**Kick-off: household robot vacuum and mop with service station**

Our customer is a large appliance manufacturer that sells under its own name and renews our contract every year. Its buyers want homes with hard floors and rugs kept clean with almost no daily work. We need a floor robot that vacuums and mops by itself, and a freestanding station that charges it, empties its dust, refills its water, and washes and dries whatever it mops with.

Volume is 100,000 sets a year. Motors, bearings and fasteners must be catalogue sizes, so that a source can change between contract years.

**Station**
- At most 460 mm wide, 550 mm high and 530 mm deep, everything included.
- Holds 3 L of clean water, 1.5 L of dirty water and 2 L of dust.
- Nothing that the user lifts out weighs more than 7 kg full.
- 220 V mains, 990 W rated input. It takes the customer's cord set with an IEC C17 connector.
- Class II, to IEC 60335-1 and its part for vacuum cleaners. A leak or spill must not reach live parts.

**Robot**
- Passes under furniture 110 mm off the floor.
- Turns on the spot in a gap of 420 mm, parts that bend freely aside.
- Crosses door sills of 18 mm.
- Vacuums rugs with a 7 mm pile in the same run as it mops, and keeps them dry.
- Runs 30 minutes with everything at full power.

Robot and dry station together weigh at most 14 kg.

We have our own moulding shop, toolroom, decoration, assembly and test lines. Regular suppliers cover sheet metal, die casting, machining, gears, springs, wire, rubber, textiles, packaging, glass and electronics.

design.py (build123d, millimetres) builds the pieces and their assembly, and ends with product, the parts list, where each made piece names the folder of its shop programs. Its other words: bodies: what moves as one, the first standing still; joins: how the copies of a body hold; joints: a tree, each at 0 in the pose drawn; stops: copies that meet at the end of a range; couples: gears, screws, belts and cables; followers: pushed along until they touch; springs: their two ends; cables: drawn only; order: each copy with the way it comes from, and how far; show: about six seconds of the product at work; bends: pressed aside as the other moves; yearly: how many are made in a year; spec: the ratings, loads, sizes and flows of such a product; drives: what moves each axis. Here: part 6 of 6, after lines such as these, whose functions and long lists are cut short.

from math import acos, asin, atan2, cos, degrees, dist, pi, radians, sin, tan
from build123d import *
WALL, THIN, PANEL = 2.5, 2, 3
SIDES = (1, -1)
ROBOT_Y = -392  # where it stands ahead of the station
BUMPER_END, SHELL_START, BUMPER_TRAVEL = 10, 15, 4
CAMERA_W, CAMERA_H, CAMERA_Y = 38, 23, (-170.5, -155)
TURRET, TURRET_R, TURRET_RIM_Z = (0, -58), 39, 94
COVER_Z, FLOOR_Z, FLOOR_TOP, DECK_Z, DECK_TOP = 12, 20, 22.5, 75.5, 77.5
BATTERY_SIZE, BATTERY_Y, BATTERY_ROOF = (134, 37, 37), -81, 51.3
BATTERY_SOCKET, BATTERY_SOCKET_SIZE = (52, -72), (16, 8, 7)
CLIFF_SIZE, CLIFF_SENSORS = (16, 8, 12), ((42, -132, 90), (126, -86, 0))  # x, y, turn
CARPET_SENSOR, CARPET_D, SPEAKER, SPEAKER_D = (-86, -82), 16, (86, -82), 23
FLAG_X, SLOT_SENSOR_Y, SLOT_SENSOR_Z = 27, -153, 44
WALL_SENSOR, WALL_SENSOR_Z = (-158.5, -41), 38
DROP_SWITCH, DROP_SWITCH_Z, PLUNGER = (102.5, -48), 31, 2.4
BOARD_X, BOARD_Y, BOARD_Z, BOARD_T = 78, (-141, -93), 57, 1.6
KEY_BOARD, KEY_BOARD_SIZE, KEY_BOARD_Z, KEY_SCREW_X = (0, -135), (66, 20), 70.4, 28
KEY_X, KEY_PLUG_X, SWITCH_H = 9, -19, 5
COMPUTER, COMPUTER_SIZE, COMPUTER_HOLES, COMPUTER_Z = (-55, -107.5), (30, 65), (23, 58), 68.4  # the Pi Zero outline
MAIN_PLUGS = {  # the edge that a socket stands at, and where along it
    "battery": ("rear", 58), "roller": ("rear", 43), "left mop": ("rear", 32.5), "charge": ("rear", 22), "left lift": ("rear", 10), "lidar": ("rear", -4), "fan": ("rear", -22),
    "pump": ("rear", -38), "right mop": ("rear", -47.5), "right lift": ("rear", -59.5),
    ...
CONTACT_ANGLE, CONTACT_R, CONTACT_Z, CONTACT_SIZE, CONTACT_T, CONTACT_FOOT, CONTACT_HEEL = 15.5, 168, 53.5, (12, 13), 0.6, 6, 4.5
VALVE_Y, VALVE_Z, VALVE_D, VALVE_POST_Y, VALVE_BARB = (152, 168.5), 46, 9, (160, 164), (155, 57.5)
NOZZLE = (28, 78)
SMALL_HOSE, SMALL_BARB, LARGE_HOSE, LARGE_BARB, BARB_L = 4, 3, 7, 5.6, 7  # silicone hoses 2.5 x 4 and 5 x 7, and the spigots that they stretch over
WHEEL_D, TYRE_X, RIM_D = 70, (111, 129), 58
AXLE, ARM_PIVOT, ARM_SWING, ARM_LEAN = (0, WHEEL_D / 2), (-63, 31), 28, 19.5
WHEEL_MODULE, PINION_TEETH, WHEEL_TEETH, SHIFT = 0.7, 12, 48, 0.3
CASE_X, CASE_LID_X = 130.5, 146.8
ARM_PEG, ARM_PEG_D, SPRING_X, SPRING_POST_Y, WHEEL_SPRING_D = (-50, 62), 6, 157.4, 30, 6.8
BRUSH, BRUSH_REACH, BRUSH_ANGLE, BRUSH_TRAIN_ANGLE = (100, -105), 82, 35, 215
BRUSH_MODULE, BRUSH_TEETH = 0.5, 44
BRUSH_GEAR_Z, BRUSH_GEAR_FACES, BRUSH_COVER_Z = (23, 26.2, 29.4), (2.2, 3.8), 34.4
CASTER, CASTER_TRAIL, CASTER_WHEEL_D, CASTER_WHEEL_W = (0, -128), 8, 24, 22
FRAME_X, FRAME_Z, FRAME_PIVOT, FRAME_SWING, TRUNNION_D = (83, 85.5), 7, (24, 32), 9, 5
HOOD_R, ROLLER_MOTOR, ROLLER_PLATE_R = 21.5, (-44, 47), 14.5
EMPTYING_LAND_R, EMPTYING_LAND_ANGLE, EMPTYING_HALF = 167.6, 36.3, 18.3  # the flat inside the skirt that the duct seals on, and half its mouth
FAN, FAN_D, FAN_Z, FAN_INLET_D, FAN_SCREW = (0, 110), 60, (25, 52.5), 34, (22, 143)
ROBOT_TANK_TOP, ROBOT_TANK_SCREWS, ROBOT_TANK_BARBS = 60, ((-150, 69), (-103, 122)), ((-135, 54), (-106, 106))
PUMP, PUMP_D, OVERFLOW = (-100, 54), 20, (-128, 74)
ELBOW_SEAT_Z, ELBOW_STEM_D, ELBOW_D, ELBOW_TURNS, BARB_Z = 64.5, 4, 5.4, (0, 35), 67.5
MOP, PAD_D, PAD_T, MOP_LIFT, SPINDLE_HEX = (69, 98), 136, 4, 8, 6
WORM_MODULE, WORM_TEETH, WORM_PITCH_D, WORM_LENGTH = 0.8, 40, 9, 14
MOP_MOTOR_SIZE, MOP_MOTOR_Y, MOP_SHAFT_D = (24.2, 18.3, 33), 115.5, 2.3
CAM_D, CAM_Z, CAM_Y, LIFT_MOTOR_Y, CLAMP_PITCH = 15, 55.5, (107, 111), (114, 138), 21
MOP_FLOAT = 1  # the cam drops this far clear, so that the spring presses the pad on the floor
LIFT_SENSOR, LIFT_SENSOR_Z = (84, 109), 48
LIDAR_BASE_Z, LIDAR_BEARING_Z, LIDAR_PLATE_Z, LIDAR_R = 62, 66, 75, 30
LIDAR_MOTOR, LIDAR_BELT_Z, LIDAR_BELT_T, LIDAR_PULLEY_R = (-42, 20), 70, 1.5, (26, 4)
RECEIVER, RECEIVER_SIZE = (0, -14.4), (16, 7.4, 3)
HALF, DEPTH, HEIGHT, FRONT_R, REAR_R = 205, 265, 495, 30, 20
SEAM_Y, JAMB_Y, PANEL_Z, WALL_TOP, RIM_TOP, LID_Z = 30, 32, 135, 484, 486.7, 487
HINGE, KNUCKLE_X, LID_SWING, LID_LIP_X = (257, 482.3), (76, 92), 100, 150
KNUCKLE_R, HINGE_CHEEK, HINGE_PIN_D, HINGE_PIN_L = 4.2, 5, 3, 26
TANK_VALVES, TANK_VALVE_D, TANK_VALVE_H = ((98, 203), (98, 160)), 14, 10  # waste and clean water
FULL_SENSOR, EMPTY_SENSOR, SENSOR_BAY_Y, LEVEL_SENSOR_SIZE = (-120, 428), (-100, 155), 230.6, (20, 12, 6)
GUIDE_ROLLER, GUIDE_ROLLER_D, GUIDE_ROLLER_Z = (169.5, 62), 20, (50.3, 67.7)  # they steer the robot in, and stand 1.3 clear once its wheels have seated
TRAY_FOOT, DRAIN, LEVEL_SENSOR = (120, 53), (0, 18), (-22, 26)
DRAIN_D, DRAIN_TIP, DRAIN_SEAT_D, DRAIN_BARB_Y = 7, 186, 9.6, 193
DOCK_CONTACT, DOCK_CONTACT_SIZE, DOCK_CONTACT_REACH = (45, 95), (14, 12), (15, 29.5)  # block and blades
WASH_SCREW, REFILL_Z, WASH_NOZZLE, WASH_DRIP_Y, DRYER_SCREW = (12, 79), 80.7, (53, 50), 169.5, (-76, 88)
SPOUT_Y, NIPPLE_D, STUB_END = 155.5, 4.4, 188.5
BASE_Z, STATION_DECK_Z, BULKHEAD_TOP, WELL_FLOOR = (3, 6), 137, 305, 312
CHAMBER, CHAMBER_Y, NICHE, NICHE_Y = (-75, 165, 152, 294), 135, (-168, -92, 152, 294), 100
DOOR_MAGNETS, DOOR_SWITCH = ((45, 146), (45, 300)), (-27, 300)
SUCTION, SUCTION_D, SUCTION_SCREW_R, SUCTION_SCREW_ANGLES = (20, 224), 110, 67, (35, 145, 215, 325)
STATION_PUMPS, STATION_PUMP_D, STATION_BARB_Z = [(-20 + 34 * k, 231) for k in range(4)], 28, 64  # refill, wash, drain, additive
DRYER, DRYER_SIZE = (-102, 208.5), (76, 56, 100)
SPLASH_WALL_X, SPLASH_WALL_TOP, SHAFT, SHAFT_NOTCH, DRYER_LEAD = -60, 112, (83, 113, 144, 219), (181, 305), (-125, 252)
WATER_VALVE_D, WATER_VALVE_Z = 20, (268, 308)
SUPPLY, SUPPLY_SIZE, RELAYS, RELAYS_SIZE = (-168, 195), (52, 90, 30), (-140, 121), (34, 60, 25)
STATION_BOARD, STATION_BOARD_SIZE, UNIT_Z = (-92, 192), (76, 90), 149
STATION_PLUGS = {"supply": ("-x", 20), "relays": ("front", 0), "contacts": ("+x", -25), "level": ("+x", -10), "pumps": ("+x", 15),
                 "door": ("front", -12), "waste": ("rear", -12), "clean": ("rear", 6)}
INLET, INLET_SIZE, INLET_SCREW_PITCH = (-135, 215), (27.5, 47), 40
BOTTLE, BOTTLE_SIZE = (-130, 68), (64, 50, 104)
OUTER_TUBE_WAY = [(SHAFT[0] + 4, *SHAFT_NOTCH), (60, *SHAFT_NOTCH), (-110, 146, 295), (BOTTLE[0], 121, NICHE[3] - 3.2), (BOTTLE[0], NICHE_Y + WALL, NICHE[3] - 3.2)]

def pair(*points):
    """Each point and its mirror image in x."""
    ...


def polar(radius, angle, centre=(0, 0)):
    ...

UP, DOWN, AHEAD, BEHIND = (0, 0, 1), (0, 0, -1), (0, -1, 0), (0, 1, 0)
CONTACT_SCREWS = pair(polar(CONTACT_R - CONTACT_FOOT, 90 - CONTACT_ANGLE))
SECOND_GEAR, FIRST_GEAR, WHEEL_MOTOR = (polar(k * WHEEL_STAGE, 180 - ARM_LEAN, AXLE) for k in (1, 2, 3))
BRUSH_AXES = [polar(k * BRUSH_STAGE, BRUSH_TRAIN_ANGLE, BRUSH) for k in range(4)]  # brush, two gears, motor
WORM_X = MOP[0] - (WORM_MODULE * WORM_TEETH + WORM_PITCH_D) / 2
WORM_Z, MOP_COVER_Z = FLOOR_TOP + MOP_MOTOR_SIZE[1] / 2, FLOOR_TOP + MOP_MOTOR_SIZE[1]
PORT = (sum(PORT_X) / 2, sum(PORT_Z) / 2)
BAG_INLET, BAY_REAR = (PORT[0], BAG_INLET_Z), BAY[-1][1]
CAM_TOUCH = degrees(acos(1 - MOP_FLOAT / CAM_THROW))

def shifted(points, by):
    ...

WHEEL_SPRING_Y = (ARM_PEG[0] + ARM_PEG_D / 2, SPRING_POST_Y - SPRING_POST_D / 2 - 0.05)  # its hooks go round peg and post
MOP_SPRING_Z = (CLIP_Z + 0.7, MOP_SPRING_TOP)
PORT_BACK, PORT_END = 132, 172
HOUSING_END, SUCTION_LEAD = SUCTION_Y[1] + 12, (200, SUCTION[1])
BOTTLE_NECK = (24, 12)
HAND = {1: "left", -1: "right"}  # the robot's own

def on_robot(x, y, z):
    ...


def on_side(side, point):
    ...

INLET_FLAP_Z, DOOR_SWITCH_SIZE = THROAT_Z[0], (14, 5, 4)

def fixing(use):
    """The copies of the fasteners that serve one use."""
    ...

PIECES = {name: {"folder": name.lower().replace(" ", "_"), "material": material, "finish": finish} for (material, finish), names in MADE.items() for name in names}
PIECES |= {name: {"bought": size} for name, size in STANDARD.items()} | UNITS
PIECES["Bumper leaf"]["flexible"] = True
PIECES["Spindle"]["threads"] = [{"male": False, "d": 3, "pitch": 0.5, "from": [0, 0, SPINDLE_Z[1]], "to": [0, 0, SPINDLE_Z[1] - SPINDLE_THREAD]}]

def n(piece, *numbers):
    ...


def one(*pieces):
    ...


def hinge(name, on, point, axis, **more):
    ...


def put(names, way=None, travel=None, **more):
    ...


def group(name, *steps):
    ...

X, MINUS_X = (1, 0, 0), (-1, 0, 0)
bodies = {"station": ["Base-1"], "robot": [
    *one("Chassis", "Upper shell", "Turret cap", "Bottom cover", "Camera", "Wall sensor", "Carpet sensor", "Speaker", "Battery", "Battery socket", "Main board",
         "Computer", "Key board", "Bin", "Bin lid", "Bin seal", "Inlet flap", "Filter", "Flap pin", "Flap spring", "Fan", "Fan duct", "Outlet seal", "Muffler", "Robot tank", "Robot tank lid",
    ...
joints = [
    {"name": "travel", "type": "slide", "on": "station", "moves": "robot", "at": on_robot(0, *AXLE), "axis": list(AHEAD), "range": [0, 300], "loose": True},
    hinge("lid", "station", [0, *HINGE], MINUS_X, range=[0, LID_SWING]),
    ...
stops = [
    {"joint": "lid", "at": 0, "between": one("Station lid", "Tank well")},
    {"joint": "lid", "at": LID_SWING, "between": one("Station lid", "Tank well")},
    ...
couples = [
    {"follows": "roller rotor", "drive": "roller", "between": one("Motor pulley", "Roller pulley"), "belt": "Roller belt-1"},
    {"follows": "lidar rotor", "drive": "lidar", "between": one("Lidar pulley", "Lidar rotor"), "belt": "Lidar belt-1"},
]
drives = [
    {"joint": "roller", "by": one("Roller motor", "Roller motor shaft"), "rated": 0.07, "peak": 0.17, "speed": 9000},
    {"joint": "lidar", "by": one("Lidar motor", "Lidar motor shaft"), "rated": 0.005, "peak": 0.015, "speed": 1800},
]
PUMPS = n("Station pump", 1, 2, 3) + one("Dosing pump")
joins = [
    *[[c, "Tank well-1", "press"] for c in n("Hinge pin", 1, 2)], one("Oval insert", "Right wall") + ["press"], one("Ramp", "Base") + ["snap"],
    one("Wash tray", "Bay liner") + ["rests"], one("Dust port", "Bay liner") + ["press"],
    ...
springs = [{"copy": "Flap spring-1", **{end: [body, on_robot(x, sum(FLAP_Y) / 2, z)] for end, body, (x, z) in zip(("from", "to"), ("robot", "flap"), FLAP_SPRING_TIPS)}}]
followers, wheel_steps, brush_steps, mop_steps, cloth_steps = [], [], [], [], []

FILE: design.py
for k, s in enumerate(SIDES, 1):
    hand, out, inward, low, high = HAND[s], (s, 0, 0), (-s, 0, 0), 2 * k - 1, 2 * k
    case, cover, mop_cover = one(*[f"{hand.title()} {piece}" for piece in ("wheel case", "wheel cover", "mop cover")])

    def my(*pieces):
        return [f"{piece}-{k}" for piece in pieces]

    bodies |= {
        f"guide roller {k}": my("Guide roller"),
        f"{hand} arm": [case, cover, *my("Wheel motor", "Axle bush", "First gear pin", "Second gear pin"), *fixing(f"{hand} case"), *fixing(f"{hand} wheel motor")],
        f"{hand} wheel": my("Axle", "Axle spacer", "Axle gear", "Wheel hub", "Tyre"),
        f"{hand} wheel gear 2": n("Wheel gear", high), f"{hand} wheel gear 1": n("Wheel gear", low), f"{hand} wheel rotor": my("Wheel motor shaft", "Wheel pinion"),
        f"{hand} brush": my("Brush shaft", "Side brush", "Bristle tuft") + fixing(f"{hand} brush"),
        f"{hand} brush gear 2": n("Brush gear", low), f"{hand} brush gear 1": n("Brush gear", high), f"{hand} brush rotor": my("Brush motor shaft", "Brush pinion"),
        f"{hand} mop": my("Worm wheel", "Mop spring") + n("Mop bearing inner", low, high), f"{hand} worm": my("Mop motor shaft", "Worm") + n("Worm bearing inner", low, high),
        f"{hand} pad": my("Spindle", "Spindle clip", "Lift disc", "Mop disc", "Mop pad") + fixing(f"{hand} spindle") + fixing(f"{hand} disc"),
        f"{hand} lift": my("Lift motor shaft", "Lift cam"), f"{hand} drop switch": my("Drop switch plunger"),
    }
    stages = ("", " gear 2", " gear 1", " rotor")
    joints += [
        hinge(f"guide roller {k}", "station", [*on_side(s, GUIDE_ROLLER), sum(GUIDE_ROLLER_Z) / 2], UP),
        hinge(f"{hand} arm", "robot", on_robot(s * CASE_LID_X, *ARM_PIVOT), MINUS_X, range=[0, ARM_SWING], lifted=True),
        *[hinge(f"{hand} wheel{stage}", f"{hand} arm", on_robot(s * CASE_X, *p), X) for stage, p in zip(stages, (AXLE, SECOND_GEAR, FIRST_GEAR, WHEEL_MOTOR))],
        *[hinge(f"{hand} brush{stage}", "robot", on_robot(*on_side(s, p), BRUSH_GEAR_Z[1]), UP) for stage, p in zip(stages, BRUSH_AXES)],
        hinge(f"{hand} mop", "robot", on_robot(*on_side(s, MOP), WORM_Z), UP),
        hinge(f"{hand} worm", "robot", on_robot(s * WORM_X, MOP[1], WORM_Z), BEHIND),
        {"name": f"{hand} pad", "type": "slide", "on": f"{hand} mop", "moves": f"{hand} pad", "at": on_robot(*on_side(s, MOP), WORM_Z), "axis": list(UP),
         "range": [-MOP_FLOAT, MOP_LIFT], "lifted": True},  # on a flat floor the pad stops at 0
        hinge(f"{hand} lift", "robot", on_robot(s * MOP[0], CAM_Y[1], CAM_Z), BEHIND),
        {"name": f"{hand} drop switch", "type": "slide", "on": "robot", "moves": f"{hand} drop switch", "at": on_robot(*on_side(s, DROP_SWITCH), DROP_SWITCH_Z + 5),
         "axis": list(DOWN), "range": [0, 1]},
    ]
    stops += [{"joint": f"{hand} arm", "at": angle, "between": [cover, "Chassis-1"]} for angle in (0, ARM_SWING)]
    for train, count, gears in (("wheel", WHEEL_TEETH, [*my("Axle gear"), *n("Wheel gear", high, low), *my("Wheel pinion")]),
                                ("brush", BRUSH_TEETH, [*my("Brush shaft"), *n("Brush gear", low, high), *my("Brush pinion")])):
        couples += [{"follows": f"{hand} {train}{stages[i + 1]}", "drive": f"{hand} {train}{stages[i]}", "ratio": -count / PINION_TEETH, "between": [gears[i + 1], gears[i]]} for i in range(3)]
    couples.append({"follows": f"{hand} worm", "drive": f"{hand} mop", "ratio": s * WORM_TEETH, "between": my("Worm", "Worm wheel")})
    followers += [{"joint": f"{hand} pad", "between": my("Lift disc", "Lift cam"), "toward": -1},
                  {"joint": f"{hand} drop switch", "between": my("Drop switch plunger", "Wheel motor"), "toward": -1}]
    drives += [
        {"joint": f"{hand} wheel", "by": my("Wheel motor", "Wheel motor shaft"), "rated": 0.3, "peak": 0.7, "speed": 492},
        {"joint": f"{hand} brush", "by": my("Brush motor", "Brush motor shaft"), "rated": 0.05, "peak": 0.12, "speed": 960},
        {"joint": f"{hand} mop", "by": my("Mop motor", "Mop motor shaft"), "rated": 0.2, "peak": 0.5, "speed": 1080},
        {"joint": f"{hand} lift", "by": my("Lift motor", "Lift motor shaft"), "rated": 0.07, "peak": 0.25, "speed": 300},
    ]
    springs += [
        {"copy": f"Wheel spring-{k}", "from": [f"{hand} arm", on_robot(s * SPRING_X, WHEEL_SPRING_Y[0], ARM_PEG[1])], "to": ["robot", on_robot(s * SPRING_X, WHEEL_SPRING_Y[1], ARM_PEG[1])]},
        {"copy": f"Mop spring-{k}", "from": [f"{hand} pad", on_robot(*on_side(s, MOP), MOP_SPRING_Z[0])], "to": [f"{hand} mop", on_robot(*on_side(s, MOP), MOP_SPRING_Z[1])]},
    ]
    joins += [
        *[[c, case, "press"] for c in my("Axle bush", "First gear pin", "Second gear pin")], [f"Mop bearing outer-{high}", mop_cover, "press"],
        my("Lift sensor") + [mop_cover, "press"], my("Bristle tuft", "Side brush") + ["glue"],
        *[[c, f"Worm wheel-{k}", "press"] for c in n("Mop bearing inner", low, high)], *[[c, f"Worm-{k}", "press"] for c in n("Worm bearing inner", low, high)],
        *[my(*two) + ["press"] for two in (("Wheel pinion", "Wheel motor shaft"), ("Axle gear", "Axle"), ("Wheel hub", "Axle"), ("Tyre", "Wheel hub"),
                                           ("Upper brush bush", "Brush cover"), ("Brush pinion", "Brush motor shaft"), ("Worm", "Mop motor shaft"), ("Lift cam", "Lift motor shaft"))],
        fixing(f"{hand} disc") + my("Mop disc") + ["glue"], fixing(f"{hand} disc") + my("Spindle") + ["magnet"], my("Mop pad", "Mop disc") + ["glue"],  # hook-and-loop tape
    ]
    wheel_steps += [
        group(f"{hand} wheel", put(my("Wheel hub")), put(my("Tyre"), out, 25)),
        group(f"{hand} wheel module", put(case), put(my("Axle bush"), inward, 15), put(my("Wheel motor", "Wheel motor shaft"), inward, 20), put(fixing(f"{hand} wheel motor"), out, 25),
              put(my("Wheel pinion"), out, 20), put(my("First gear pin", "Second gear pin"), out, 25), put(n("Wheel gear", low), out, 25), put(n("Wheel gear", high), out, 25),
              put(f"@{hand} wheel", inward, 40), put(my("Axle"), inward, 55), put(my("Axle spacer"), out, 20), put(my("Axle gear"), out, 20), put(cover, out, 20), put(fixing(f"{hand} case"), out, 25)),
        put(f"@{hand} wheel module", UP, 90), put(my("Arm rod"), out, 55), put(my("Wheel spring"), UP, 25),
    ]
    brush_steps += [
        put(my("Lower brush bush"), UP, 70), put(my("Brush shaft"), UP, 70), put(n("Brush gear", low), UP, 60), put(n("Brush gear", high), UP, 60),
        group(f"{hand} brush motor", put(my("Brush cover")), put(my("Upper brush bush"), DOWN, 10), put(my("Brush motor", "Brush motor shaft"), UP, 15), put(fixing(f"{hand} brush motor"), DOWN, 15), put(my("Brush pinion"), DOWN, 15)),
        put(f"@{hand} brush motor", UP, 55),
    ]
    mop_steps += [
        put(n("Mop bearing outer", low) + n("Mop bearing inner", low), UP, 60), put(my("Worm wheel"), UP, 60),
        group(f"{hand} worm", put(my("Worm")), *[put(n("Worm bearing outer", c) + n("Worm bearing inner", c), way, 10) for c, way in ((low, BEHIND), (high, AHEAD))],
              put(my("Mop motor", "Mop motor shaft"), BEHIND, 20)),
        put(f"@{hand} worm", UP, 60),
        group(f"{hand} mop cover", put(mop_cover), put(n("Mop bearing outer", high) + n("Mop bearing inner", high), DOWN, 12), put(my("Lift sensor"), UP, 20)),
        put(f"@{hand} mop cover", UP, 50),
        group(f"{hand} lift", put(my("Lift motor", "Lift motor shaft")), put(my("Lift cam"), AHEAD, 12)), put(f"@{hand} lift", UP, 40), put(my("Lift clamp"), UP, 25),
        group(f"{hand} spindle", put(my("Spindle")), put(my("Spindle clip"), MINUS_X, 12), put(my("Mop spring"), UP, 50)), put(f"@{hand} spindle", DOWN, 60),
        put(my("Lift disc"), UP, 25), put(fixing(f"{hand} spindle"), UP, 30),
    ]
    cloth_steps += [
        group(f"{hand} side brush", put(my("Side brush")), put(my("Bristle tuft"), (*polar(1, s * BRUSH_ANGLE - 90), 0), 10)), put(f"@{hand} side brush", DOWN, 20), put(fixing(f"{hand} brush"), DOWN, 25),
        group(f"{hand} pad", put(my("Mop disc")), put(fixing(f"{hand} disc"), UP, 15), put(my("Mop pad"), DOWN, 10)), put(f"@{hand} pad", DOWN, 20),
    ]


station_steps = [
    put("Base-1"),
    group("air duct", put("Air duct-1"), put("Duct seal-1", MINUS_X, 10)),
    group("bay", put("Bay liner-1"), put(one("Right reflector", "Left reflector"), AHEAD, 150), put(n("Guide roller", 1, 2), AHEAD, 40), put(n("Roller pin", 1, 2), DOWN, 75),
          put("Refill spout-1", AHEAD, 160), put("Wash block-1", AHEAD, 160), put("@air duct", BEHIND, 20), put(fixing("wash block"), BEHIND, 30),
          put(n("Dock contact", 1, 2), AHEAD, 160), put("Dust port-1", AHEAD, 145), put(one("Level sensor", "Drain socket"), BEHIND, 25)),
    put("@bay", UP, 140), put(fixing("liner"), UP, 135), put(n("Station pump sleeve", 1, 2, 3, 4), UP, 140), put(PUMPS, UP, 140), put("Dryer-1", UP, 140), put(fixing("dryer"), AHEAD, 170),
    put("Deck-1", UP, 15), put(fixing("deck"), UP, 25), put(one("Power supply", "Relay unit", "Station board"), UP, 15), put(fixing("units") + fixing("station board"), UP, 45),
    group("right wall", put("Right wall-1"), put("Oval insert-1", X, 10)), put("@right wall", X, 35), put("Left wall-1", MINUS_X, 35), put(fixing("feet"), DOWN, 20),
    group("suction motor", put("Suction motor-1"), put("Motor mount-1", BEHIND, 15)),
    group("bulkhead", put("Bulkhead-1"), put(fixing("bulkhead magnets"), AHEAD, 10), put("Door switch-1", UP, 15), put("Motor seal-1", BEHIND, 25), put("@suction motor", BEHIND, 20),
          put("Motor housing-1", BEHIND, 125), put(fixing("housing"), BEHIND, 125)),
    put("@bulkhead", AHEAD, 240), put(fixing("bulkhead"), AHEAD, 20), put("Dust hose-1", in_place="threaded"),
    put("Hose shaft-1", UP, 350), put("Outer tube-1", in_place="threaded"),
    group("tank well", put("Tank well-1"), put(n("Tank socket", 1, 2), DOWN, 15), put("Water valve-1", DOWN, 15), put("Level sensor-2", BEHIND, 20), put("Level sensor-3", DOWN, 15)),
    put("@tank well", UP, 240),
    put(fixing("well"), UP, 20), put("Wash tray-1", AHEAD, 175), put("Ramp-1", AHEAD, 40), put("Dust bag-1", AHEAD, 110),
    group("bag door", put("Bag door-1"), put(fixing("door magnets"), BEHIND, 15), put("Door seal-1", BEHIND, 15)), put("@bag door", AHEAD, 30),
    group("bottle", put("Additive bottle-1"), put("Bottle cap-1", UP, 15)), put("@bottle", AHEAD, 85),
    group("front panel", put("Front panel-1"), put(fixing("panel magnets"), BEHIND, 10)), put("@front panel", AHEAD, 40),
    group("tank lid", put("Tank lid-1"), put("Tank handle-1", UP, 25), put("Handle pin-1", MINUS_X, 15), put("Handle pin-2", X, 15), put("Tank seal-1", DOWN, 35)),
    group("tank", put("Tank-1"), put(n("Tank valve", 1, 2), DOWN, 15), put(n("Tank stopper", 1, 2), X, 10), put("@tank lid", UP, 35), put("Tank hinge pin-1", X, 55), put("Tank hinge pin-2", MINUS_X, 55)),
    put("@tank", UP, 195),
    put("Station lid-1", UP, 20), *[put(f"Hinge pin-{k}", path=[[s * (HINGE_PIN_L + 4), 0, 0], [0, 25, 0]]) for k, s in enumerate(SIDES, 1)],
    group("rear cover", put("Rear cover-1"), put("Mains inlet-1", BEHIND, 30), put(fixing("inlet"), BEHIND, 20)), put("@rear cover", BEHIND, 35), put(fixing("rear"), BEHIND, 20),
]
robot_steps = [
    put("Chassis-1"),
    put([*n("Cliff sensor", 1, 2, 3, 4), *n("Bumper sensor", 1, 2), *one("Wall sensor", "Carpet sensor", "Speaker", "Water pump sleeve", "Battery socket")], UP, 60),
    put("Muffler-1", UP, 60), put("Refill valve-1", UP, 60), *[put([f"Drop switch-{k}", f"Drop switch plunger-{k}"], UP, 60) for k in (1, 2)],
    put(fixing("sensors") + fixing("socket") + fixing("valve"), UP, 50),
    put(n("Bumper leaf", 1, 2) + n("Brush gear pin", 1, 2, 3, 4), UP, 60), put(fixing("leaves"), AHEAD, 30),
    group("caster", put("Caster fork-1"), put("Caster wheel-1", DOWN, 25), put("Roller pin-3", X, 40)), put("@caster", DOWN, 40), put("Caster washer-1", UP, 30), put(fixing("caster"), UP, 40),
    put("Tail roller-1", DOWN, 25), put("Tail pin-1", X, 20),
    *brush_steps, put(fixing("brush covers"), UP, 50), *mop_steps, put(fixing("mop covers"), UP, 45), put(fixing("clamps"), UP, 30), *wheel_steps,
    group("roller end", put("Roller cap-1"), put("Roller bush-1", MINUS_X, 10)),
    group("roller", put("Roller core-1"), put("Roller sleeve-1", X, 170), put("Roller stub-1", MINUS_X, 15), put("@roller end", MINUS_X, 12)),
    group("roller module", put("Roller frame-1"), put(one("Roller bearing outer", "Roller bearing inner"), X, 15), put(one("Roller motor", "Roller motor shaft"), MINUS_X, 190),
          put(fixing("roller motor"), X, 15), put("Motor pulley-1", X, 12), put("@roller", DOWN, 40), put("Roller pulley-1", X, 25), put("Roller belt-1", in_place="wound"),
          put("Bellows-1", BEHIND, 20)),
    put("@roller module", UP, 80),
    put("Fan ring-1", UP, 60), put("Fan-1", UP, 60), put("Fan ring-2", UP, 30),
    group("fan duct", put("Fan duct-1"), put("Outlet seal-1", AHEAD, 10)), put("@fan duct", UP, 30), put(fixing("duct"), UP, 35),
    group("emptying duct", put("Emptying duct-1"), put("Collar seal-1", MINUS_X, 10), put("Skirt seal-1", (*polar(1, EMPTYING_LAND_ANGLE), 0), 10)),
    put("@emptying duct", UP, 55), put(fixing("emptying duct"), UP, 50),
    group("robot tank", put("Robot tank-1"), put("Robot tank lid-1", UP, 45), put(n("Hose elbow", 1, 2), UP, 10)), put("@robot tank", UP, 60), put(fixing("tank"), UP, 25),
    put("Water pump-1", UP, 60),
    put(n("Charge contact", 1, 2), UP, 25), put(n("Ring terminal", 1, 2), UP, 25), put(fixing("contacts"), UP, 30),
    group("camera", put("Camera-1"), put(n("Lens", 1, 2, 3), AHEAD, 8)), put("@camera", UP, 45), put(fixing("camera"), UP, 35), put("Main board-1", UP, 25), put(fixing("board"), UP, 30),
    group("lidar head", put("Lidar rotor-1"), put("Turning coil-1", DOWN, 15), put(one("Range finder", "Coil receiver"), UP, 10), put(fixing("range finder"), UP, 30), put("Lidar hood-1", UP, 25),
          put(fixing("hood"), DOWN, 25), put(one("Lidar bearing outer", "Lidar bearing inner"), DOWN, 12)),
    group("lidar", put("Lidar base-1"), put("Fixed coil-1", UP, 8), put(one("Lidar motor", "Lidar motor shaft"), DOWN, 15), put(fixing("lidar motor"), UP, 18),
          put("Lidar pulley-1", UP, 10), put("@lidar head", UP, 12), put("Lidar belt-1", in_place="wound")),
    group("upper shell", put("Upper shell-1"), put(fixing("shell magnets"), UP, 10), put("Turret cap-1", UP, 15), put(fixing("turret"), DOWN, 70), put("@lidar", DOWN, 80),
          put(fixing("lidar"), DOWN, 60), put("Key board-1", DOWN, 60), put(fixing("keys"), DOWN, 60), put("Computer-1", DOWN, 60), put(fixing("computer"), DOWN, 60),
          put(n("Counterweight", 1, 2), DOWN, 60), put(n("Weight washer", 1, 2), DOWN, 30), put(fixing("weights"), DOWN, 40)),
    put("@upper shell", UP, 65), put(fixing("shell"), DOWN, 75),
    group("roller guard", put("Roller guard-1"), put("Squeegee-1", AHEAD, 10)), put("@roller guard", DOWN, 20),
    group("bumper", put("Bumper-1"), put("Front window-1", BEHIND, 190), put("Side window-1", MINUS_X, 15)), put("@bumper", AHEAD, 190),
    put("Bumper strip-1", DOWN, 25), put(fixing("strip"), DOWN, 35), put("Battery-1", DOWN, 55), put("Bottom cover-1", DOWN, 25), put(fixing("cover"), DOWN, 30), *cloth_steps,
    group("bin lid", put("Bin lid-1"), put("Bin seal-1", DOWN, 10)),
    group("bin", put("Bin-1"), put("Inlet flap-1", path=[[0, 5, 0], [0, 0, 55]]), put("Flap-1", X, 10), put("Flap spring-1", X, 12), put("Flap pin-1", AHEAD, 45), put("Filter-1", UP, 55), put("@bin lid", UP, 10)), put("@bin", UP, 80),
    group("top lid", put("Top lid-1"), put(fixing("lid magnets"), DOWN, 10)), put("@top lid", UP, 30),
]


# ================================================================ cables and hoses
POWER, SIGNAL, MAINS, HOSE, DRAIN_HOSE = "#b3261e plastic", "#2d2f33 plastic", "#e8e6e0 plastic", "#cfe3ea rubber", "black rubber"
BEND_DIAMETERS, SOCKET_Z = 3.1, 2.2
WHEEL_LEAD = (CASE_X - 30.8, *polar(9.5, 180, WHEEL_MOTOR))
WHEEL_LOOP = [(87, -101.5, 60.8), (89, -91, 47), (79, -74, 45), (88, -68.9, 56), WHEEL_LEAD]  # slack for the drop of the arm
BRUSH_LEAD = (BRUSH_AXES[3][0] + 12.2, BRUSH_AXES[3][1], 49)
TERMINAL = (CONTACT_SCREWS[0][0], CONTACT_SCREWS[0][1] - 2.8, CONTACT_Z + CONTACT_T + 0.8)
DOCK_LEAD = (DOCK_CONTACT[0] - DOCK_CONTACT_SIZE[0] / 2, BAY_REAR + WALL + 1.8, DOCK_CONTACT[1])
BATTERY_LEAD = (BATTERY_SOCKET[0], BATTERY_SOCKET[1] - BATTERY_SOCKET_SIZE[1] / 2, BATTERY_ROOF + 4.7)
CLIFF_TOP, VALVE_END = FLOOR_TOP + CLIFF_SIZE[2], WELL_FLOOR - 10
ELBOW_TIPS = [(*polar(ELBOW_D / 2 + BARB_L, turn_by, p), BARB_Z) for p, turn_by in zip(ROBOT_TANK_BARBS, ELBOW_TURNS)]
PUMP_REACH, RELAY_TOP, WASH_RUN_Y = PUMP_D / 2 + BARB_L, UNIT_Z + RELAYS_SIZE[2], 210.5
CAP_TOP = NICHE[2] + 0.4 + BOTTLE_SIZE[2] + BOTTLE_NECK[1] + 1.6 + BARB_L


def on_edge(edge, along, x0, x1, y0, y1):
    return {"front": (along, y0), "rear": (along, y1), "-x": (x0, along), "+x": (x1, along)}[edge]


def plug(name, aside=0):
    edge, along = MAIN_PLUGS[name]
    return *on_edge(edge, along + aside, -BOARD_X, BOARD_X, *BOARD_Y), BOARD_Z + BOARD_T + SOCKET_Z


def station_plug(name, aside=0):
    (edge, along), (width, depth) = STATION_PLUGS[name], STATION_BOARD_SIZE
    return *shifted([on_edge(edge, along + aside, -width / 2, width / 2, -depth / 2, depth / 2)], STATION_BOARD)[0], UNIT_Z + BOARD_T + SOCKET_Z


def barb(pump, side):
    return STATION_PUMPS[pump][0] + side * STATION_PUMP_D / 4, STATION_PUMPS[pump][1], STATION_BARB_Z


def pump_lead(pump):
    return STATION_PUMPS[pump][0], STATION_PUMPS[pump][1] + STATION_PUMP_D / 2, 25


def cable(diameter, finish, *corners, on="robot", to=None):
    """Straight runs between the corners, with round bends; the last run may lie on a moving body."""
    points = [Vector(p) + Vector(0, 0 if on == "station" else ROBOT_Y, 0) for p in corners]
    ways = [(b - a).normalized() for a, b in zip(points, points[1:])]
    through = [(points[0], ways[0])]
    for corner, before, after in zip(points[1:], ways, ways[1:]):
        setback = BEND_DIAMETERS * diameter * tan(radians(before.get_angle(after)) / 2)
        for point, way in ((corner - before * setback, before), (corner + after * setback, after)):
            if min((point - through[-1][0]).length, (point - points[-1]).length) > 1:
                through.append((point, way))
    through.append((points[-1], ways[-1]))
    return {"d": diameter, "finish": finish, "through": [[to if to and k >= len(through) - 2 else on, list(point), list(way)] for k, (point, way) in enumerate(through)]}


def twin(width, *corners, **bodies):
    """A red and a black lead side by side."""
    through = cable(width, POWER, *corners, **bodies)["through"]
    before, leads = Vector(through[0][2]), ([], [])
    across_lead = before.cross(Vector(UP)).normalized()
    for body, point, way in through:
        across_lead -= (before + Vector(way)) * across_lead.dot(Vector(way)) / (1 + before.dot(Vector(way)))
        before = Vector(way)
        for lead, side in zip(leads, SIDES):
            lead.append([body, list(Vector(point) + across_lead * side * (width / 4 + 0.1)), way])
    return [{"d": round(width / 2 + 0.2, 1), "finish": finish, "through": lead} for finish, lead in zip((POWER, SIGNAL), leads)]


# Rails of the robot
#   VCHG   24 V, 1.2 A: the charge contacts. Charger U4 gives the pack 1.5 A up to 16.55 V, only from 0 to 40 C at its thermistor, and starts without the controller.
#   +5V    2 A: step-down converter U2, fed through a diode each by the pack and the dock; computer with camera, lidar, speaker amplifier
#   +3V3   0.3 A: regulator U3 on +5V; controller, gyro, sensors
# Loads of the robot: driver or input on the main board, and the plug whose cable reaches it
#   wheel motors, 1.2 A peak      bridges U7 and U8 with current limit; Hall encoders and drop switches    "wheel" plugs, PH 2 A
#   lift motors and water pump    a low-side switch each behind a 0.5 A resettable fuse; cam sensors       "lift" plugs and "pump"
#   suction fan, 4.2 A            its own driver on VBAT, speed and tacho lines                            "fan", VH 10 A
#   lidar motor and coil          low-side switch; bridge U9 drives the coil, and the receiver rectifies   "lidar"; its zero is the shadow of the cap's posts
#   cliff and bumper sensors      inputs                                                                   "front" and "flank" plugs
#   wall and carpet sensors       inputs                                                                   "right flank"
#   speaker                       amplifier U6                                                             "left flank"
#   computer                      maps, reads lidar and camera, holds the Wi-Fi link; serial line          "computer"
#   start/stop and dock keys      inputs; start/stop halts every drive, as do cliff, bumper and drop switch    "keys"
# Rails of the station
#   mains  220 V, 4.5 A: fused and switched inlet, class II; suction motor and dryer through the relay unit. The suction relay drops out when the bag door is off.
#   +24V   2.7 A: power supply; on the station board a low-side switch for each pump and relay coil and for the water valve, and a high-side switch for the
#          dock contacts. A full tray, a full waste side, or no clean water or no tank stops the wash. The robot calls for each service by pausing its charge current.
# Water: the valve under the clean side is shut without power. The wash pump sends water and additive through two nozzles into the tray's channels under the pads.
# Both bowls of the tray fall to its sump, which drains through a plug-in outlet below their floors, and the waste falls into the tank from the top of a pipe, so that none can run back.
cables = [
    # battery
    *twin(4.4, plug("battery"), (58, -88, 60.8), BATTERY_LEAD),
    # its thermistor
    *twin(1.5, plug("thermistor"), (41, -146, 60.8), (41, -146, 71), (38, -80, 66), (38, -72, 56), (BATTERY_SOCKET[0] - BATTERY_SOCKET_SIZE[0] / 2, BATTERY_SOCKET[1], BATTERY_LEAD[2])),
    # refill valve to tank
    cable(SMALL_HOSE, HOSE, (0, *VALVE_BARB), (0, 155, 69.5), (-46, 148, 73), (-96.8, 112.4, 67.5), ELBOW_TIPS[1]),
    # tank to pump
    cable(SMALL_HOSE, HOSE, ELBOW_TIPS[0], (PUMP[0] - PUMP_REACH, PUMP[1], BARB_Z)),
    # pump to the left nozzle
    cable(SMALL_HOSE, HOSE, (PUMP[0], PUMP[1] + PUMP_REACH, BARB_Z), (-100, 86.5, 67.5), (-54, 76, 61), (-48, 76, 48), (-10, 76, 45), (28, 78, 41), (*NOZZLE, FLOOR_TOP + BARB_L)),
    # from a tee in it to the right nozzle
    cable(SMALL_HOSE, HOSE, (-NOZZLE[0], 76, 46.4), (-28, 78, 36), (-NOZZLE[0], NOZZLE[1], FLOOR_TOP + BARB_L)),
    # camera, a flat cable
    cable(0.4, SIGNAL, (COMPUTER[0], COMPUTER[1] - COMPUTER_SIZE[1] / 2, COMPUTER_Z + BOARD_T + 0.7), (-55, -147, 70.7), (-20, -157, 68), (0, -152, 64), (0, -152, 58), (0, CAMERA_Y[1], 58)),
    # computer
    *twin(1.8, plug("computer", -2.5), (-5.5, -146.5, 60.8), (-41, -148, 65), (-42, -142, 69.2), (COMPUTER[0] + 13, COMPUTER[1] - COMPUTER_SIZE[1] / 2, COMPUTER_Z + BOARD_T / 2)),
    # its serial lines
    cable(1.5, SIGNAL, plug("computer", 2), (-1, -149.5, 60.8), (-45.5, -150, 66), (-45.5, -141.5, 69.2), (COMPUTER[0] + 9.5, COMPUTER[1] - COMPUTER_SIZE[1] / 2, COMPUTER_Z + BOARD_T / 2)),
    # keys
    cable(1.5, SIGNAL, plug("keys"), (-19, -143, 60.8), (-19, -150, 66), (-19, -149.5, 73.4), (KEY_PLUG_X, KEY_BOARD[1] - KEY_BOARD_SIZE[1] / 2, KEY_BOARD_Z + BOARD_T + 1.4)),
    # lidar coil; all lidar leads have a loop, and are plugged in while the shell is held 120 up
    *twin(1.5, plug("lidar", 2), (-2, -80.5, 60.8), (25, -59, 54), (34, 0, 58), (14, 0, 58), (0, -58, 61), (*TURRET, LIDAR_BEARING_Z + 4.5)),
    # its data link
    cable(1.2, SIGNAL, plug("lidar"), (-4, -80, 60.8), (23, -57, 54), (31.5, -2.5, 58), (16, -2.5, 58), (2, -58, 59.5), (TURRET[0] + 2, TURRET[1], LIDAR_BEARING_Z + 4.5)),
    # lidar motor
    *twin(1.5, plug("lidar", -2), (-6, -78.5, 60.8), (-15, -46, 51), (-5, 8, 64), (-42, 8, 64), (-42, -24.3, 54), (TURRET[0] + LIDAR_MOTOR[0], TURRET[1] + LIDAR_MOTOR[1] + 12.2, 54)),
    # turning coil to its receiver
    *twin(1, (0, TURRET[1] - 7.5, 73.8), (0, TURRET[1] + RECEIVER[1] + 2, 73.8), (0, TURRET[1] + RECEIVER[1] + 2, LIDAR_PLATE_Z + THIN), on="lidar"),
    # receiver to the range finder
    *twin(1, (RECEIVER_SIZE[0] / 2, TURRET[1] + RECEIVER[1], 78.5), (12, TURRET[1] + RECEIVER[1], 78.5), (12, TURRET[1] - 10, 78.5), on="lidar"),
    # roller motor, with slack for the rise of its frame
    *twin(2, plug("roller"), (43, -89, 60.8), (26, -76, 58), (30, -52, 58), (38, -44, 55), (FRAME_X[0] - 38, ROLLER_MOTOR[0], ROLLER_MOTOR[1] + 8), to="roller frame"),
    # fan
    *twin(3, plug("fan", -4), (-26, -88.5, 60.8), (-41, -75, 59), (-56, -48, 58), (-86, 25, 56), (-85, 70, 57), (-32, 108, 48), (-FAN_D / 2, FAN[1], 47)),
    # its speed and tacho lines
    cable(2.4, SIGNAL, plug("fan", 4), (-18, -89, 60.8), (-29, -77, 58), (-51, -51, 55), (-87, 25, 47), (-84, 75, 45), (-34, 115, 49), (*polar(FAN_D / 2, 165, FAN), 47)),
    # left wheel motor and encoder
    cable(2.5, POWER, plug("left wheel", 2), *WHEEL_LOOP, to="left arm"),
    # left drop switch
    *twin(1.5, plug("left wheel", -3), (81.5, -106.5, 60.8), (102.5, -55.9, 34), (DROP_SWITCH[0], DROP_SWITCH[1] - 6.4, DROP_SWITCH_Z + 3)),
    # left brush motor
    *twin(1.5, plug("left brush"), (83, -131.5, 60.8), (82.3, -129.1, 49), BRUSH_LEAD),
    # left front cliff sensor
    cable(1.5, SIGNAL, plug("left front", 1.5), (55.5, -146.5, 60.8), (49, -145, 50), (43, -132, 36), (CLIFF_SENSORS[0][0], CLIFF_SENSORS[0][1], CLIFF_TOP)),
    # left bumper sensor
    cable(1.5, SIGNAL, plug("left front", -1.5), (52.5, -146, 60.8), (30.5, -144, 51), (FLAG_X + 3.5, SLOT_SENSOR_Y + 3, SLOT_SENSOR_Z + 7)),
    # left side cliff sensor
    cable(1.5, SIGNAL, plug("left flank", -2), (82, -122.5, 60.8), (86, -112, 42), (126, -86, 39), (CLIFF_SENSORS[1][0], CLIFF_SENSORS[1][1], CLIFF_TOP)),
    # left mop motor
    *twin(2, plug("left mop"), (32.5, -89, 60.8), (-83, 22, 48), (-86, 36, 49), (-85, 73, 51), (-16, 140, 52), (21, 149, 52), (42, 148, 52), (51, 154, 47), (48.5, 156, 35.6), (WORM_X, MOP_MOTOR_Y + MOP_MOTOR_SIZE[2], WORM_Z + 4)),
    # left lift motor
    *twin(1.5, plug("left lift", 1.8), (11.8, -91.5, 60.8), (-17, -43, 53), (-39, -17, 52), (-83, 22, 60), (-83, 70, 59), (-54, 104, 55), (-13, 141, 65), (58, 144, 58), (69, 142, 56.5), (MOP[0], LIFT_MOTOR_Y[1], CAM_Z + 1)),
    # left lift sensor
    cable(1.5, SIGNAL, plug("left lift", -1.2), (8.8, -91.5, 60.8), (-1, -76, 58), (-31, -30, 58), (-81, 22, 62), (-86, 72, 60), (-77, 78, 53), (12, 79, 51), (36, 94, 55), (58, 113, 61), (76, 116, 64), (81, 117, 56), (LIFT_SENSOR[0], LIFT_SENSOR[1] + 3, LIFT_SENSOR_Z + 4)),
    # left charge contact
    cable(1.5, POWER, plug("charge", 1), (23, -84, 60.8), (-85, 24, 50), (-83, 50, 55), (-84, 72, 52), (-18, 148, 65), (39, 150, 56), TERMINAL),
    # right wheel motor and encoder
    cable(2.5, POWER, plug("right wheel", 2), *pair(*WHEEL_LOOP)[1::2], to="right arm"),
    # right drop switch
    *twin(1.5, plug("right wheel", -3), (-81.5, -106.5, 60.8), (-102.5, -55.9, 34), (-DROP_SWITCH[0], DROP_SWITCH[1] - 6.4, DROP_SWITCH_Z + 3)),
    # right brush motor
    *twin(1.5, plug("right brush"), (-83, -131.5, 60.8), (-82.3, -129.1, 49), pair(BRUSH_LEAD)[1]),
    # right front cliff sensor
    cable(1.5, SIGNAL, plug("right front", -1.5), (-55.5, -145.5, 60.8), (-53, -146, 55), (-42, -132, 36.5), (-CLIFF_SENSORS[0][0], CLIFF_SENSORS[0][1], CLIFF_TOP)),
    # right bumper sensor
    cable(1.5, SIGNAL, plug("right front", 1.5), (-52.5, -146, 60.8), (-30.5, -144, 51), (-FLAG_X - 3.5, SLOT_SENSOR_Y + 3, SLOT_SENSOR_Z + 7)),
    # right side cliff sensor
    cable(1.5, SIGNAL, plug("right flank", -2), (-82, -122.5, 60.8), (-86, -112, 42), (-126, -86, 39), (-CLIFF_SENSORS[1][0], CLIFF_SENSORS[1][1], CLIFF_TOP)),
    # right mop motor
    *twin(2, plug("right mop"), (-47.5, -91.5, 60.8), (-82, 11, 64), (-85, 69, 62), (-51, 98, 53), (-52, 153, 56), (-50, 153, 39), (-WORM_X, MOP_MOTOR_Y + MOP_MOTOR_SIZE[2], WORM_Z + 4)),
    # right lift motor
    *twin(1.5, plug("right lift", 1.8), (-57.7, -91.5, 60.8), (-83, 24, 67), (-86, 100, 68), (-74, 141, 65), (-70, 143, 57), (-MOP[0], LIFT_MOTOR_Y[1], CAM_Z + 1)),

    # right lift sensor
    cable(1.5, SIGNAL, plug("right lift", -1.2), (-60.7, -91.5, 60.8), (-86, 40, 62), (-89, 53, 63), (-82, 69, 65), (-78, 116, 42), (-82, 119, 52), (-LIFT_SENSOR[0], LIFT_SENSOR[1] + 3, LIFT_SENSOR_Z + 4)),
    # right charge contact
    cable(1.5, POWER, plug("charge", -1), (21, -91.5, 60.8), (9, -72, 56), (-5, -52, 55), (-44, -10, 54), (-84, 22, 54), (-88, 61, 50), (-84, 74, 48), (-56, 103, 50), (-43.3, 146.8, 54.9), pair(TERMINAL)[1]),
    # water pump
    *twin(1.5, plug("pump"), (-38, -91.5, 60.8), (-78, -12, 52), (-93, 20, 45), (-100, 42.5, 40), (PUMP[0], PUMP[1] - PUMP_D / 2, 40)),
    # speaker
    *twin(1.5, plug("left flank", 2), (82.5, -118.5, 60.8), (86, -82, 32), (*SPEAKER, FLOOR_TOP + 7)),
    # carpet sensor
    cable(1.5, SIGNAL, plug("right flank", 2), (-82.5, -118.5, 60.8), (-86, -82, 35), (*CARPET_SENSOR, FLOOR_TOP + 10)),
    # wall sensor
    cable(1.5, SIGNAL, plug("right flank"), (-82, -120.5, 60.8), (-85, -101, 63), (-90, -93, 65), (-129, -79, 70), (-155, -61, 72), (-158, -51, 54), (-158.5, -41, 52.5), (*WALL_SENSOR, WALL_SENSOR_Z + 10)),
    # water valve to the refill pump
    cable(LARGE_HOSE, HOSE, (*TANK_VALVES[1], WATER_VALVE_Z[0] - BARB_L), (98, 160, 245), (93, 186, 170), (93, 186, 122), (30, 208, 122), (-27, 231, 122), barb(0, -1), on="station"),
    # from a tee in it to the wash pump
    cable(LARGE_HOSE, HOSE, (21, 211.6, 122), (21, 231, 90), barb(1, 1), on="station"),
    # refill pump to the spout
    cable(LARGE_HOSE, HOSE, barb(0, 1), (-13, 231, 77), (-6, 211, 89), (0, 195, 80.7), (0, STUB_END, REFILL_Z), on="station"),
    # wash pump to the left nozzle
    cable(LARGE_HOSE, HOSE, barb(1, -1), (7, 231, 77.5), (30, 218, 91), (76, WASH_RUN_Y, 98), (76, WASH_RUN_Y, WASH_NOZZLE[1]), (-WASH_NOZZLE[0], WASH_RUN_Y, WASH_NOZZLE[1]), (-WASH_NOZZLE[0], STUB_END, WASH_NOZZLE[1]), on="station"),
    # from a tee in it to the right nozzle
    cable(LARGE_HOSE, HOSE, (WASH_NOZZLE[0], WASH_RUN_Y, WASH_NOZZLE[1]), (WASH_NOZZLE[0], STUB_END, WASH_NOZZLE[1]), on="station"),
    # drain socket to the drain pump
    cable(LARGE_HOSE, DRAIN_HOSE, (DRAIN[0] + 6 + BARB_L, DRAIN_BARB_Y, DRAIN[1]), (82, DRAIN_BARB_Y, DRAIN[1]), (86, 196, 110), (41, 231, 110), barb(2, -1), on="station"),
    # drain pump to the waste side of the tank
    cable(LARGE_HOSE, DRAIN_HOSE, barb(2, 1), (55, 231, 80), (100, 203, 120), (98, 203, 200), (*TANK_VALVES[0], VALVE_END), on="station"),
    # bottle to the dosing pump
    cable(SMALL_HOSE, HOSE, barb(3, 1), (89, 231, 80), (104, 211, 130), (105, 208, 200), (100, SHAFT_NOTCH[0], 270), (100, *SHAFT_NOTCH), *OUTER_TUBE_WAY[1:4], (*BOTTLE, NICHE[3] - 3.2), (*BOTTLE, CAP_TOP), on="station"),
    # its dip tube
    cable(SMALL_HOSE, HOSE, (*BOTTLE, CAP_TOP - 1.6 - 2 * BARB_L), (*BOTTLE, NICHE[2] + 4), on="station"),
    # dosing pump to a tee in the wash hose
    cable(SMALL_HOSE, HOSE, barb(3, -1), (75, 231, 79), (76, WASH_RUN_Y, 75), on="station"),
    # inlet to the supply; both inlet leads have a loop, and are plugged on while the rear cover is held 120 back
    cable(5, MAINS, (INLET[0] - 6, DEPTH - 26, INLET[1]), (-141, 150, 215), (-178, 150, 230), (-168, 200, 230), (SUPPLY[0], SUPPLY[1] + 5, UNIT_Z + SUPPLY_SIZE[2]), on="station"),
    # inlet to the relays
    cable(5, MAINS, (INLET[0] + 6, DEPTH - 26, INLET[1]), (-129, 220, 215), (-129, 205, 285), (-140, 121, 285), (*RELAYS, RELAY_TOP), on="station"),
    # relay to the suction motor
    cable(5, MAINS, (RELAYS[0] + 20, RELAYS[1], RELAY_TOP), (-120, 121, 195), (SUCTION[0] - 80, *SUCTION_LEAD), (SUCTION[0] - 36, *SUCTION_LEAD), on="station"),
    # relay to the dryer
    cable(5, MAINS, (RELAYS[0] + 4, RELAYS[1] + RELAYS_SIZE[0] / 2, 166), (-136, 139.5, 166), (*DRYER_LEAD, 166), (*DRYER_LEAD, 90), (DRYER_LEAD[0], DRYER[1] + DRYER_SIZE[1] / 2, 90), on="station"),
    # supply to the board
    cable(3, POWER, station_plug("supply"), (-141, 212, 152.8), (-135, 193, 186), (-153, 170, 189.5), (SUPPLY[0] + 15, SUPPLY[1] - 25, UNIT_Z + SUPPLY_SIZE[2]), on="station"),
    # relay coils
    cable(2.5, SIGNAL, station_plug("relays"), (-92, 133, 152.8), (RELAYS[0] + RELAYS_SIZE[1] / 2, RELAYS[1] + 11, UNIT_Z + 8), on="station"),
    # refill pump
    *twin(1.8, station_plug("pumps", 5), (-40, 212, 152.8), (-38, 225, 130), (-28, 252, 70), (-20, 252, 25), pump_lead(0), on="station"),
    # wash pump
    *twin(1.8, station_plug("pumps", 2.5), (-40, 209.5, 152.8), (-34, 227, 130), (6, 252, 70), (14, 252, 25), pump_lead(1), on="station"),
    # drain pump
    *twin(1.8, station_plug("pumps", 0), (-40, 207, 152.8), (-30, 229, 130), (40, 252, 70), (48, 252, 25), pump_lead(2), on="station"),
    # dosing pump
    *twin(1.8, station_plug("pumps", -2.5), (-40, 204.5, 152.8), (-26, 231, 130), (74, 252, 70), (82, 252, 25), pump_lead(3), on="station"),
    # water valve
    *twin(1.8, station_plug("pumps", -5), (-32, 202, 152.8), (-13, 205, 134), (103, 192, 136), (99, 187, 192), (106, 173, 277), (*polar(WATER_VALVE_D / 2, 60, TANK_VALVES[1]), 285), on="station"),
    # right dock contact
    cable(1.8, POWER, station_plug("contacts", 1), (-51.5, 168, 152.8), (-24, 193, 140), (36, 182.3, 95), DOCK_LEAD, on="station"),
    # left dock contact
    cable(1.8, POWER, station_plug("contacts", -1), (-50, 166, 152.8), (-28, 195, 149), (-25, 182.3, 95), pair(DOCK_LEAD)[1], on="station"),
    # tray sensor
    cable(1.8, SIGNAL, station_plug("level"), (-48, 182, 152.8), (-34, 195, 139), (-30, 203, 100), (-22, 203, 26), (LEVEL_SENSOR[0], BAY_REAR + WALL + LEVEL_SENSOR_SIZE[2], LEVEL_SENSOR[1]), on="station"),
    # waste sensor
    cable(1.8, SIGNAL, station_plug("waste"), (-104, 246, 152.8), (-110, 246, 260), (-120, 238, 310), (FULL_SENSOR[0], SENSOR_BAY_Y + 6.5, FULL_SENSOR[1] - LEVEL_SENSOR_SIZE[1] / 2), on="station"),
    # clean water sensor
    cable(1.8, SIGNAL, station_plug("clean"), (-86, 246, 152.8), (-95, 235, 280), (-100, 175, 309), (EMPTY_SENSOR[0], EMPTY_SENSOR[1] + LEVEL_SENSOR_SIZE[1] / 2, WELL_FLOOR - 3), on="station"),
    # door switch
    *twin(1.8, station_plug("door"), (-104, 140, 152.8), (-85, 120, 285), (-75, 45, 301), (-45, 37, 300), (DOOR_SWITCH[0] - DOOR_SWITCH_SIZE[0] / 2, JAMB_Y + WALL + 2, DOOR_SWITCH[1]), on="station"),
]


def cleaning(seconds, mops):
    travel = 60 * seconds
    wheels = degrees(travel / (WHEEL_D / 2))
    return {"travel": travel, "left wheel": wheels, "right wheel": wheels, "caster wheel": degrees(travel / (CASTER_WHEEL_D / 2)), "roller": -240 * seconds,
            "left brush": -240 * seconds, "right brush": 240 * seconds, "left mop": mops, "right mop": -mops, "lidar": 240 * seconds}


product = {
    "name": "Robot vacuum and mop with service station",
    "yearly": 100000,
    "pieces": PIECES,
    "bodies": bodies,
    "joins": joins,
    "joints": joints,
    "stops": stops,
    "couples": couples,
    "followers": followers,
    "drives": drives,
    "springs": springs,
    "bends": [[leaf, "Bumper-1"] for leaf in n("Bumper leaf", 1, 2)] + [one("Bellows", "Bin")],
    "cables": cables,
    "order": [*station_steps, group("robot", *robot_steps), put("@robot", AHEAD, 30)],
    "show": [
        {"move": {**cleaning(2, 360), "caster": 180}, "seconds": 2, "steady": True},
        {"move": {**cleaning(3, 360), "left lift": 180 - CAM_TOUCH, "right lift": 180 - CAM_TOUCH}, "seconds": 1, "steady": True},
        {"move": {"bumper": BUMPER_TRAVEL}, "seconds": 0.3},
        {"move": {**cleaning(0, 360), "bumper": 0, "caster": 0}, "seconds": 1.7},
        {"move": {"lid": LID_SWING, "left lift": 0, "right lift": 0}, "seconds": 1.2},
        {"move": {"handle": 90}, "seconds": 0.5},
    ],
    "spec": {"grams": 12500, "size": [2 * HALF, None, HEIGHT], "volts": 220, "watts": 990,
             "flows": [{"of": "air", "in": [PORT[0], PORT_BACK + 2, PORT[1]], "out": [BAG_INLET[0], CHAMBER_Y - 12, BAG_INLET[1]], "bore": 25}]},
}
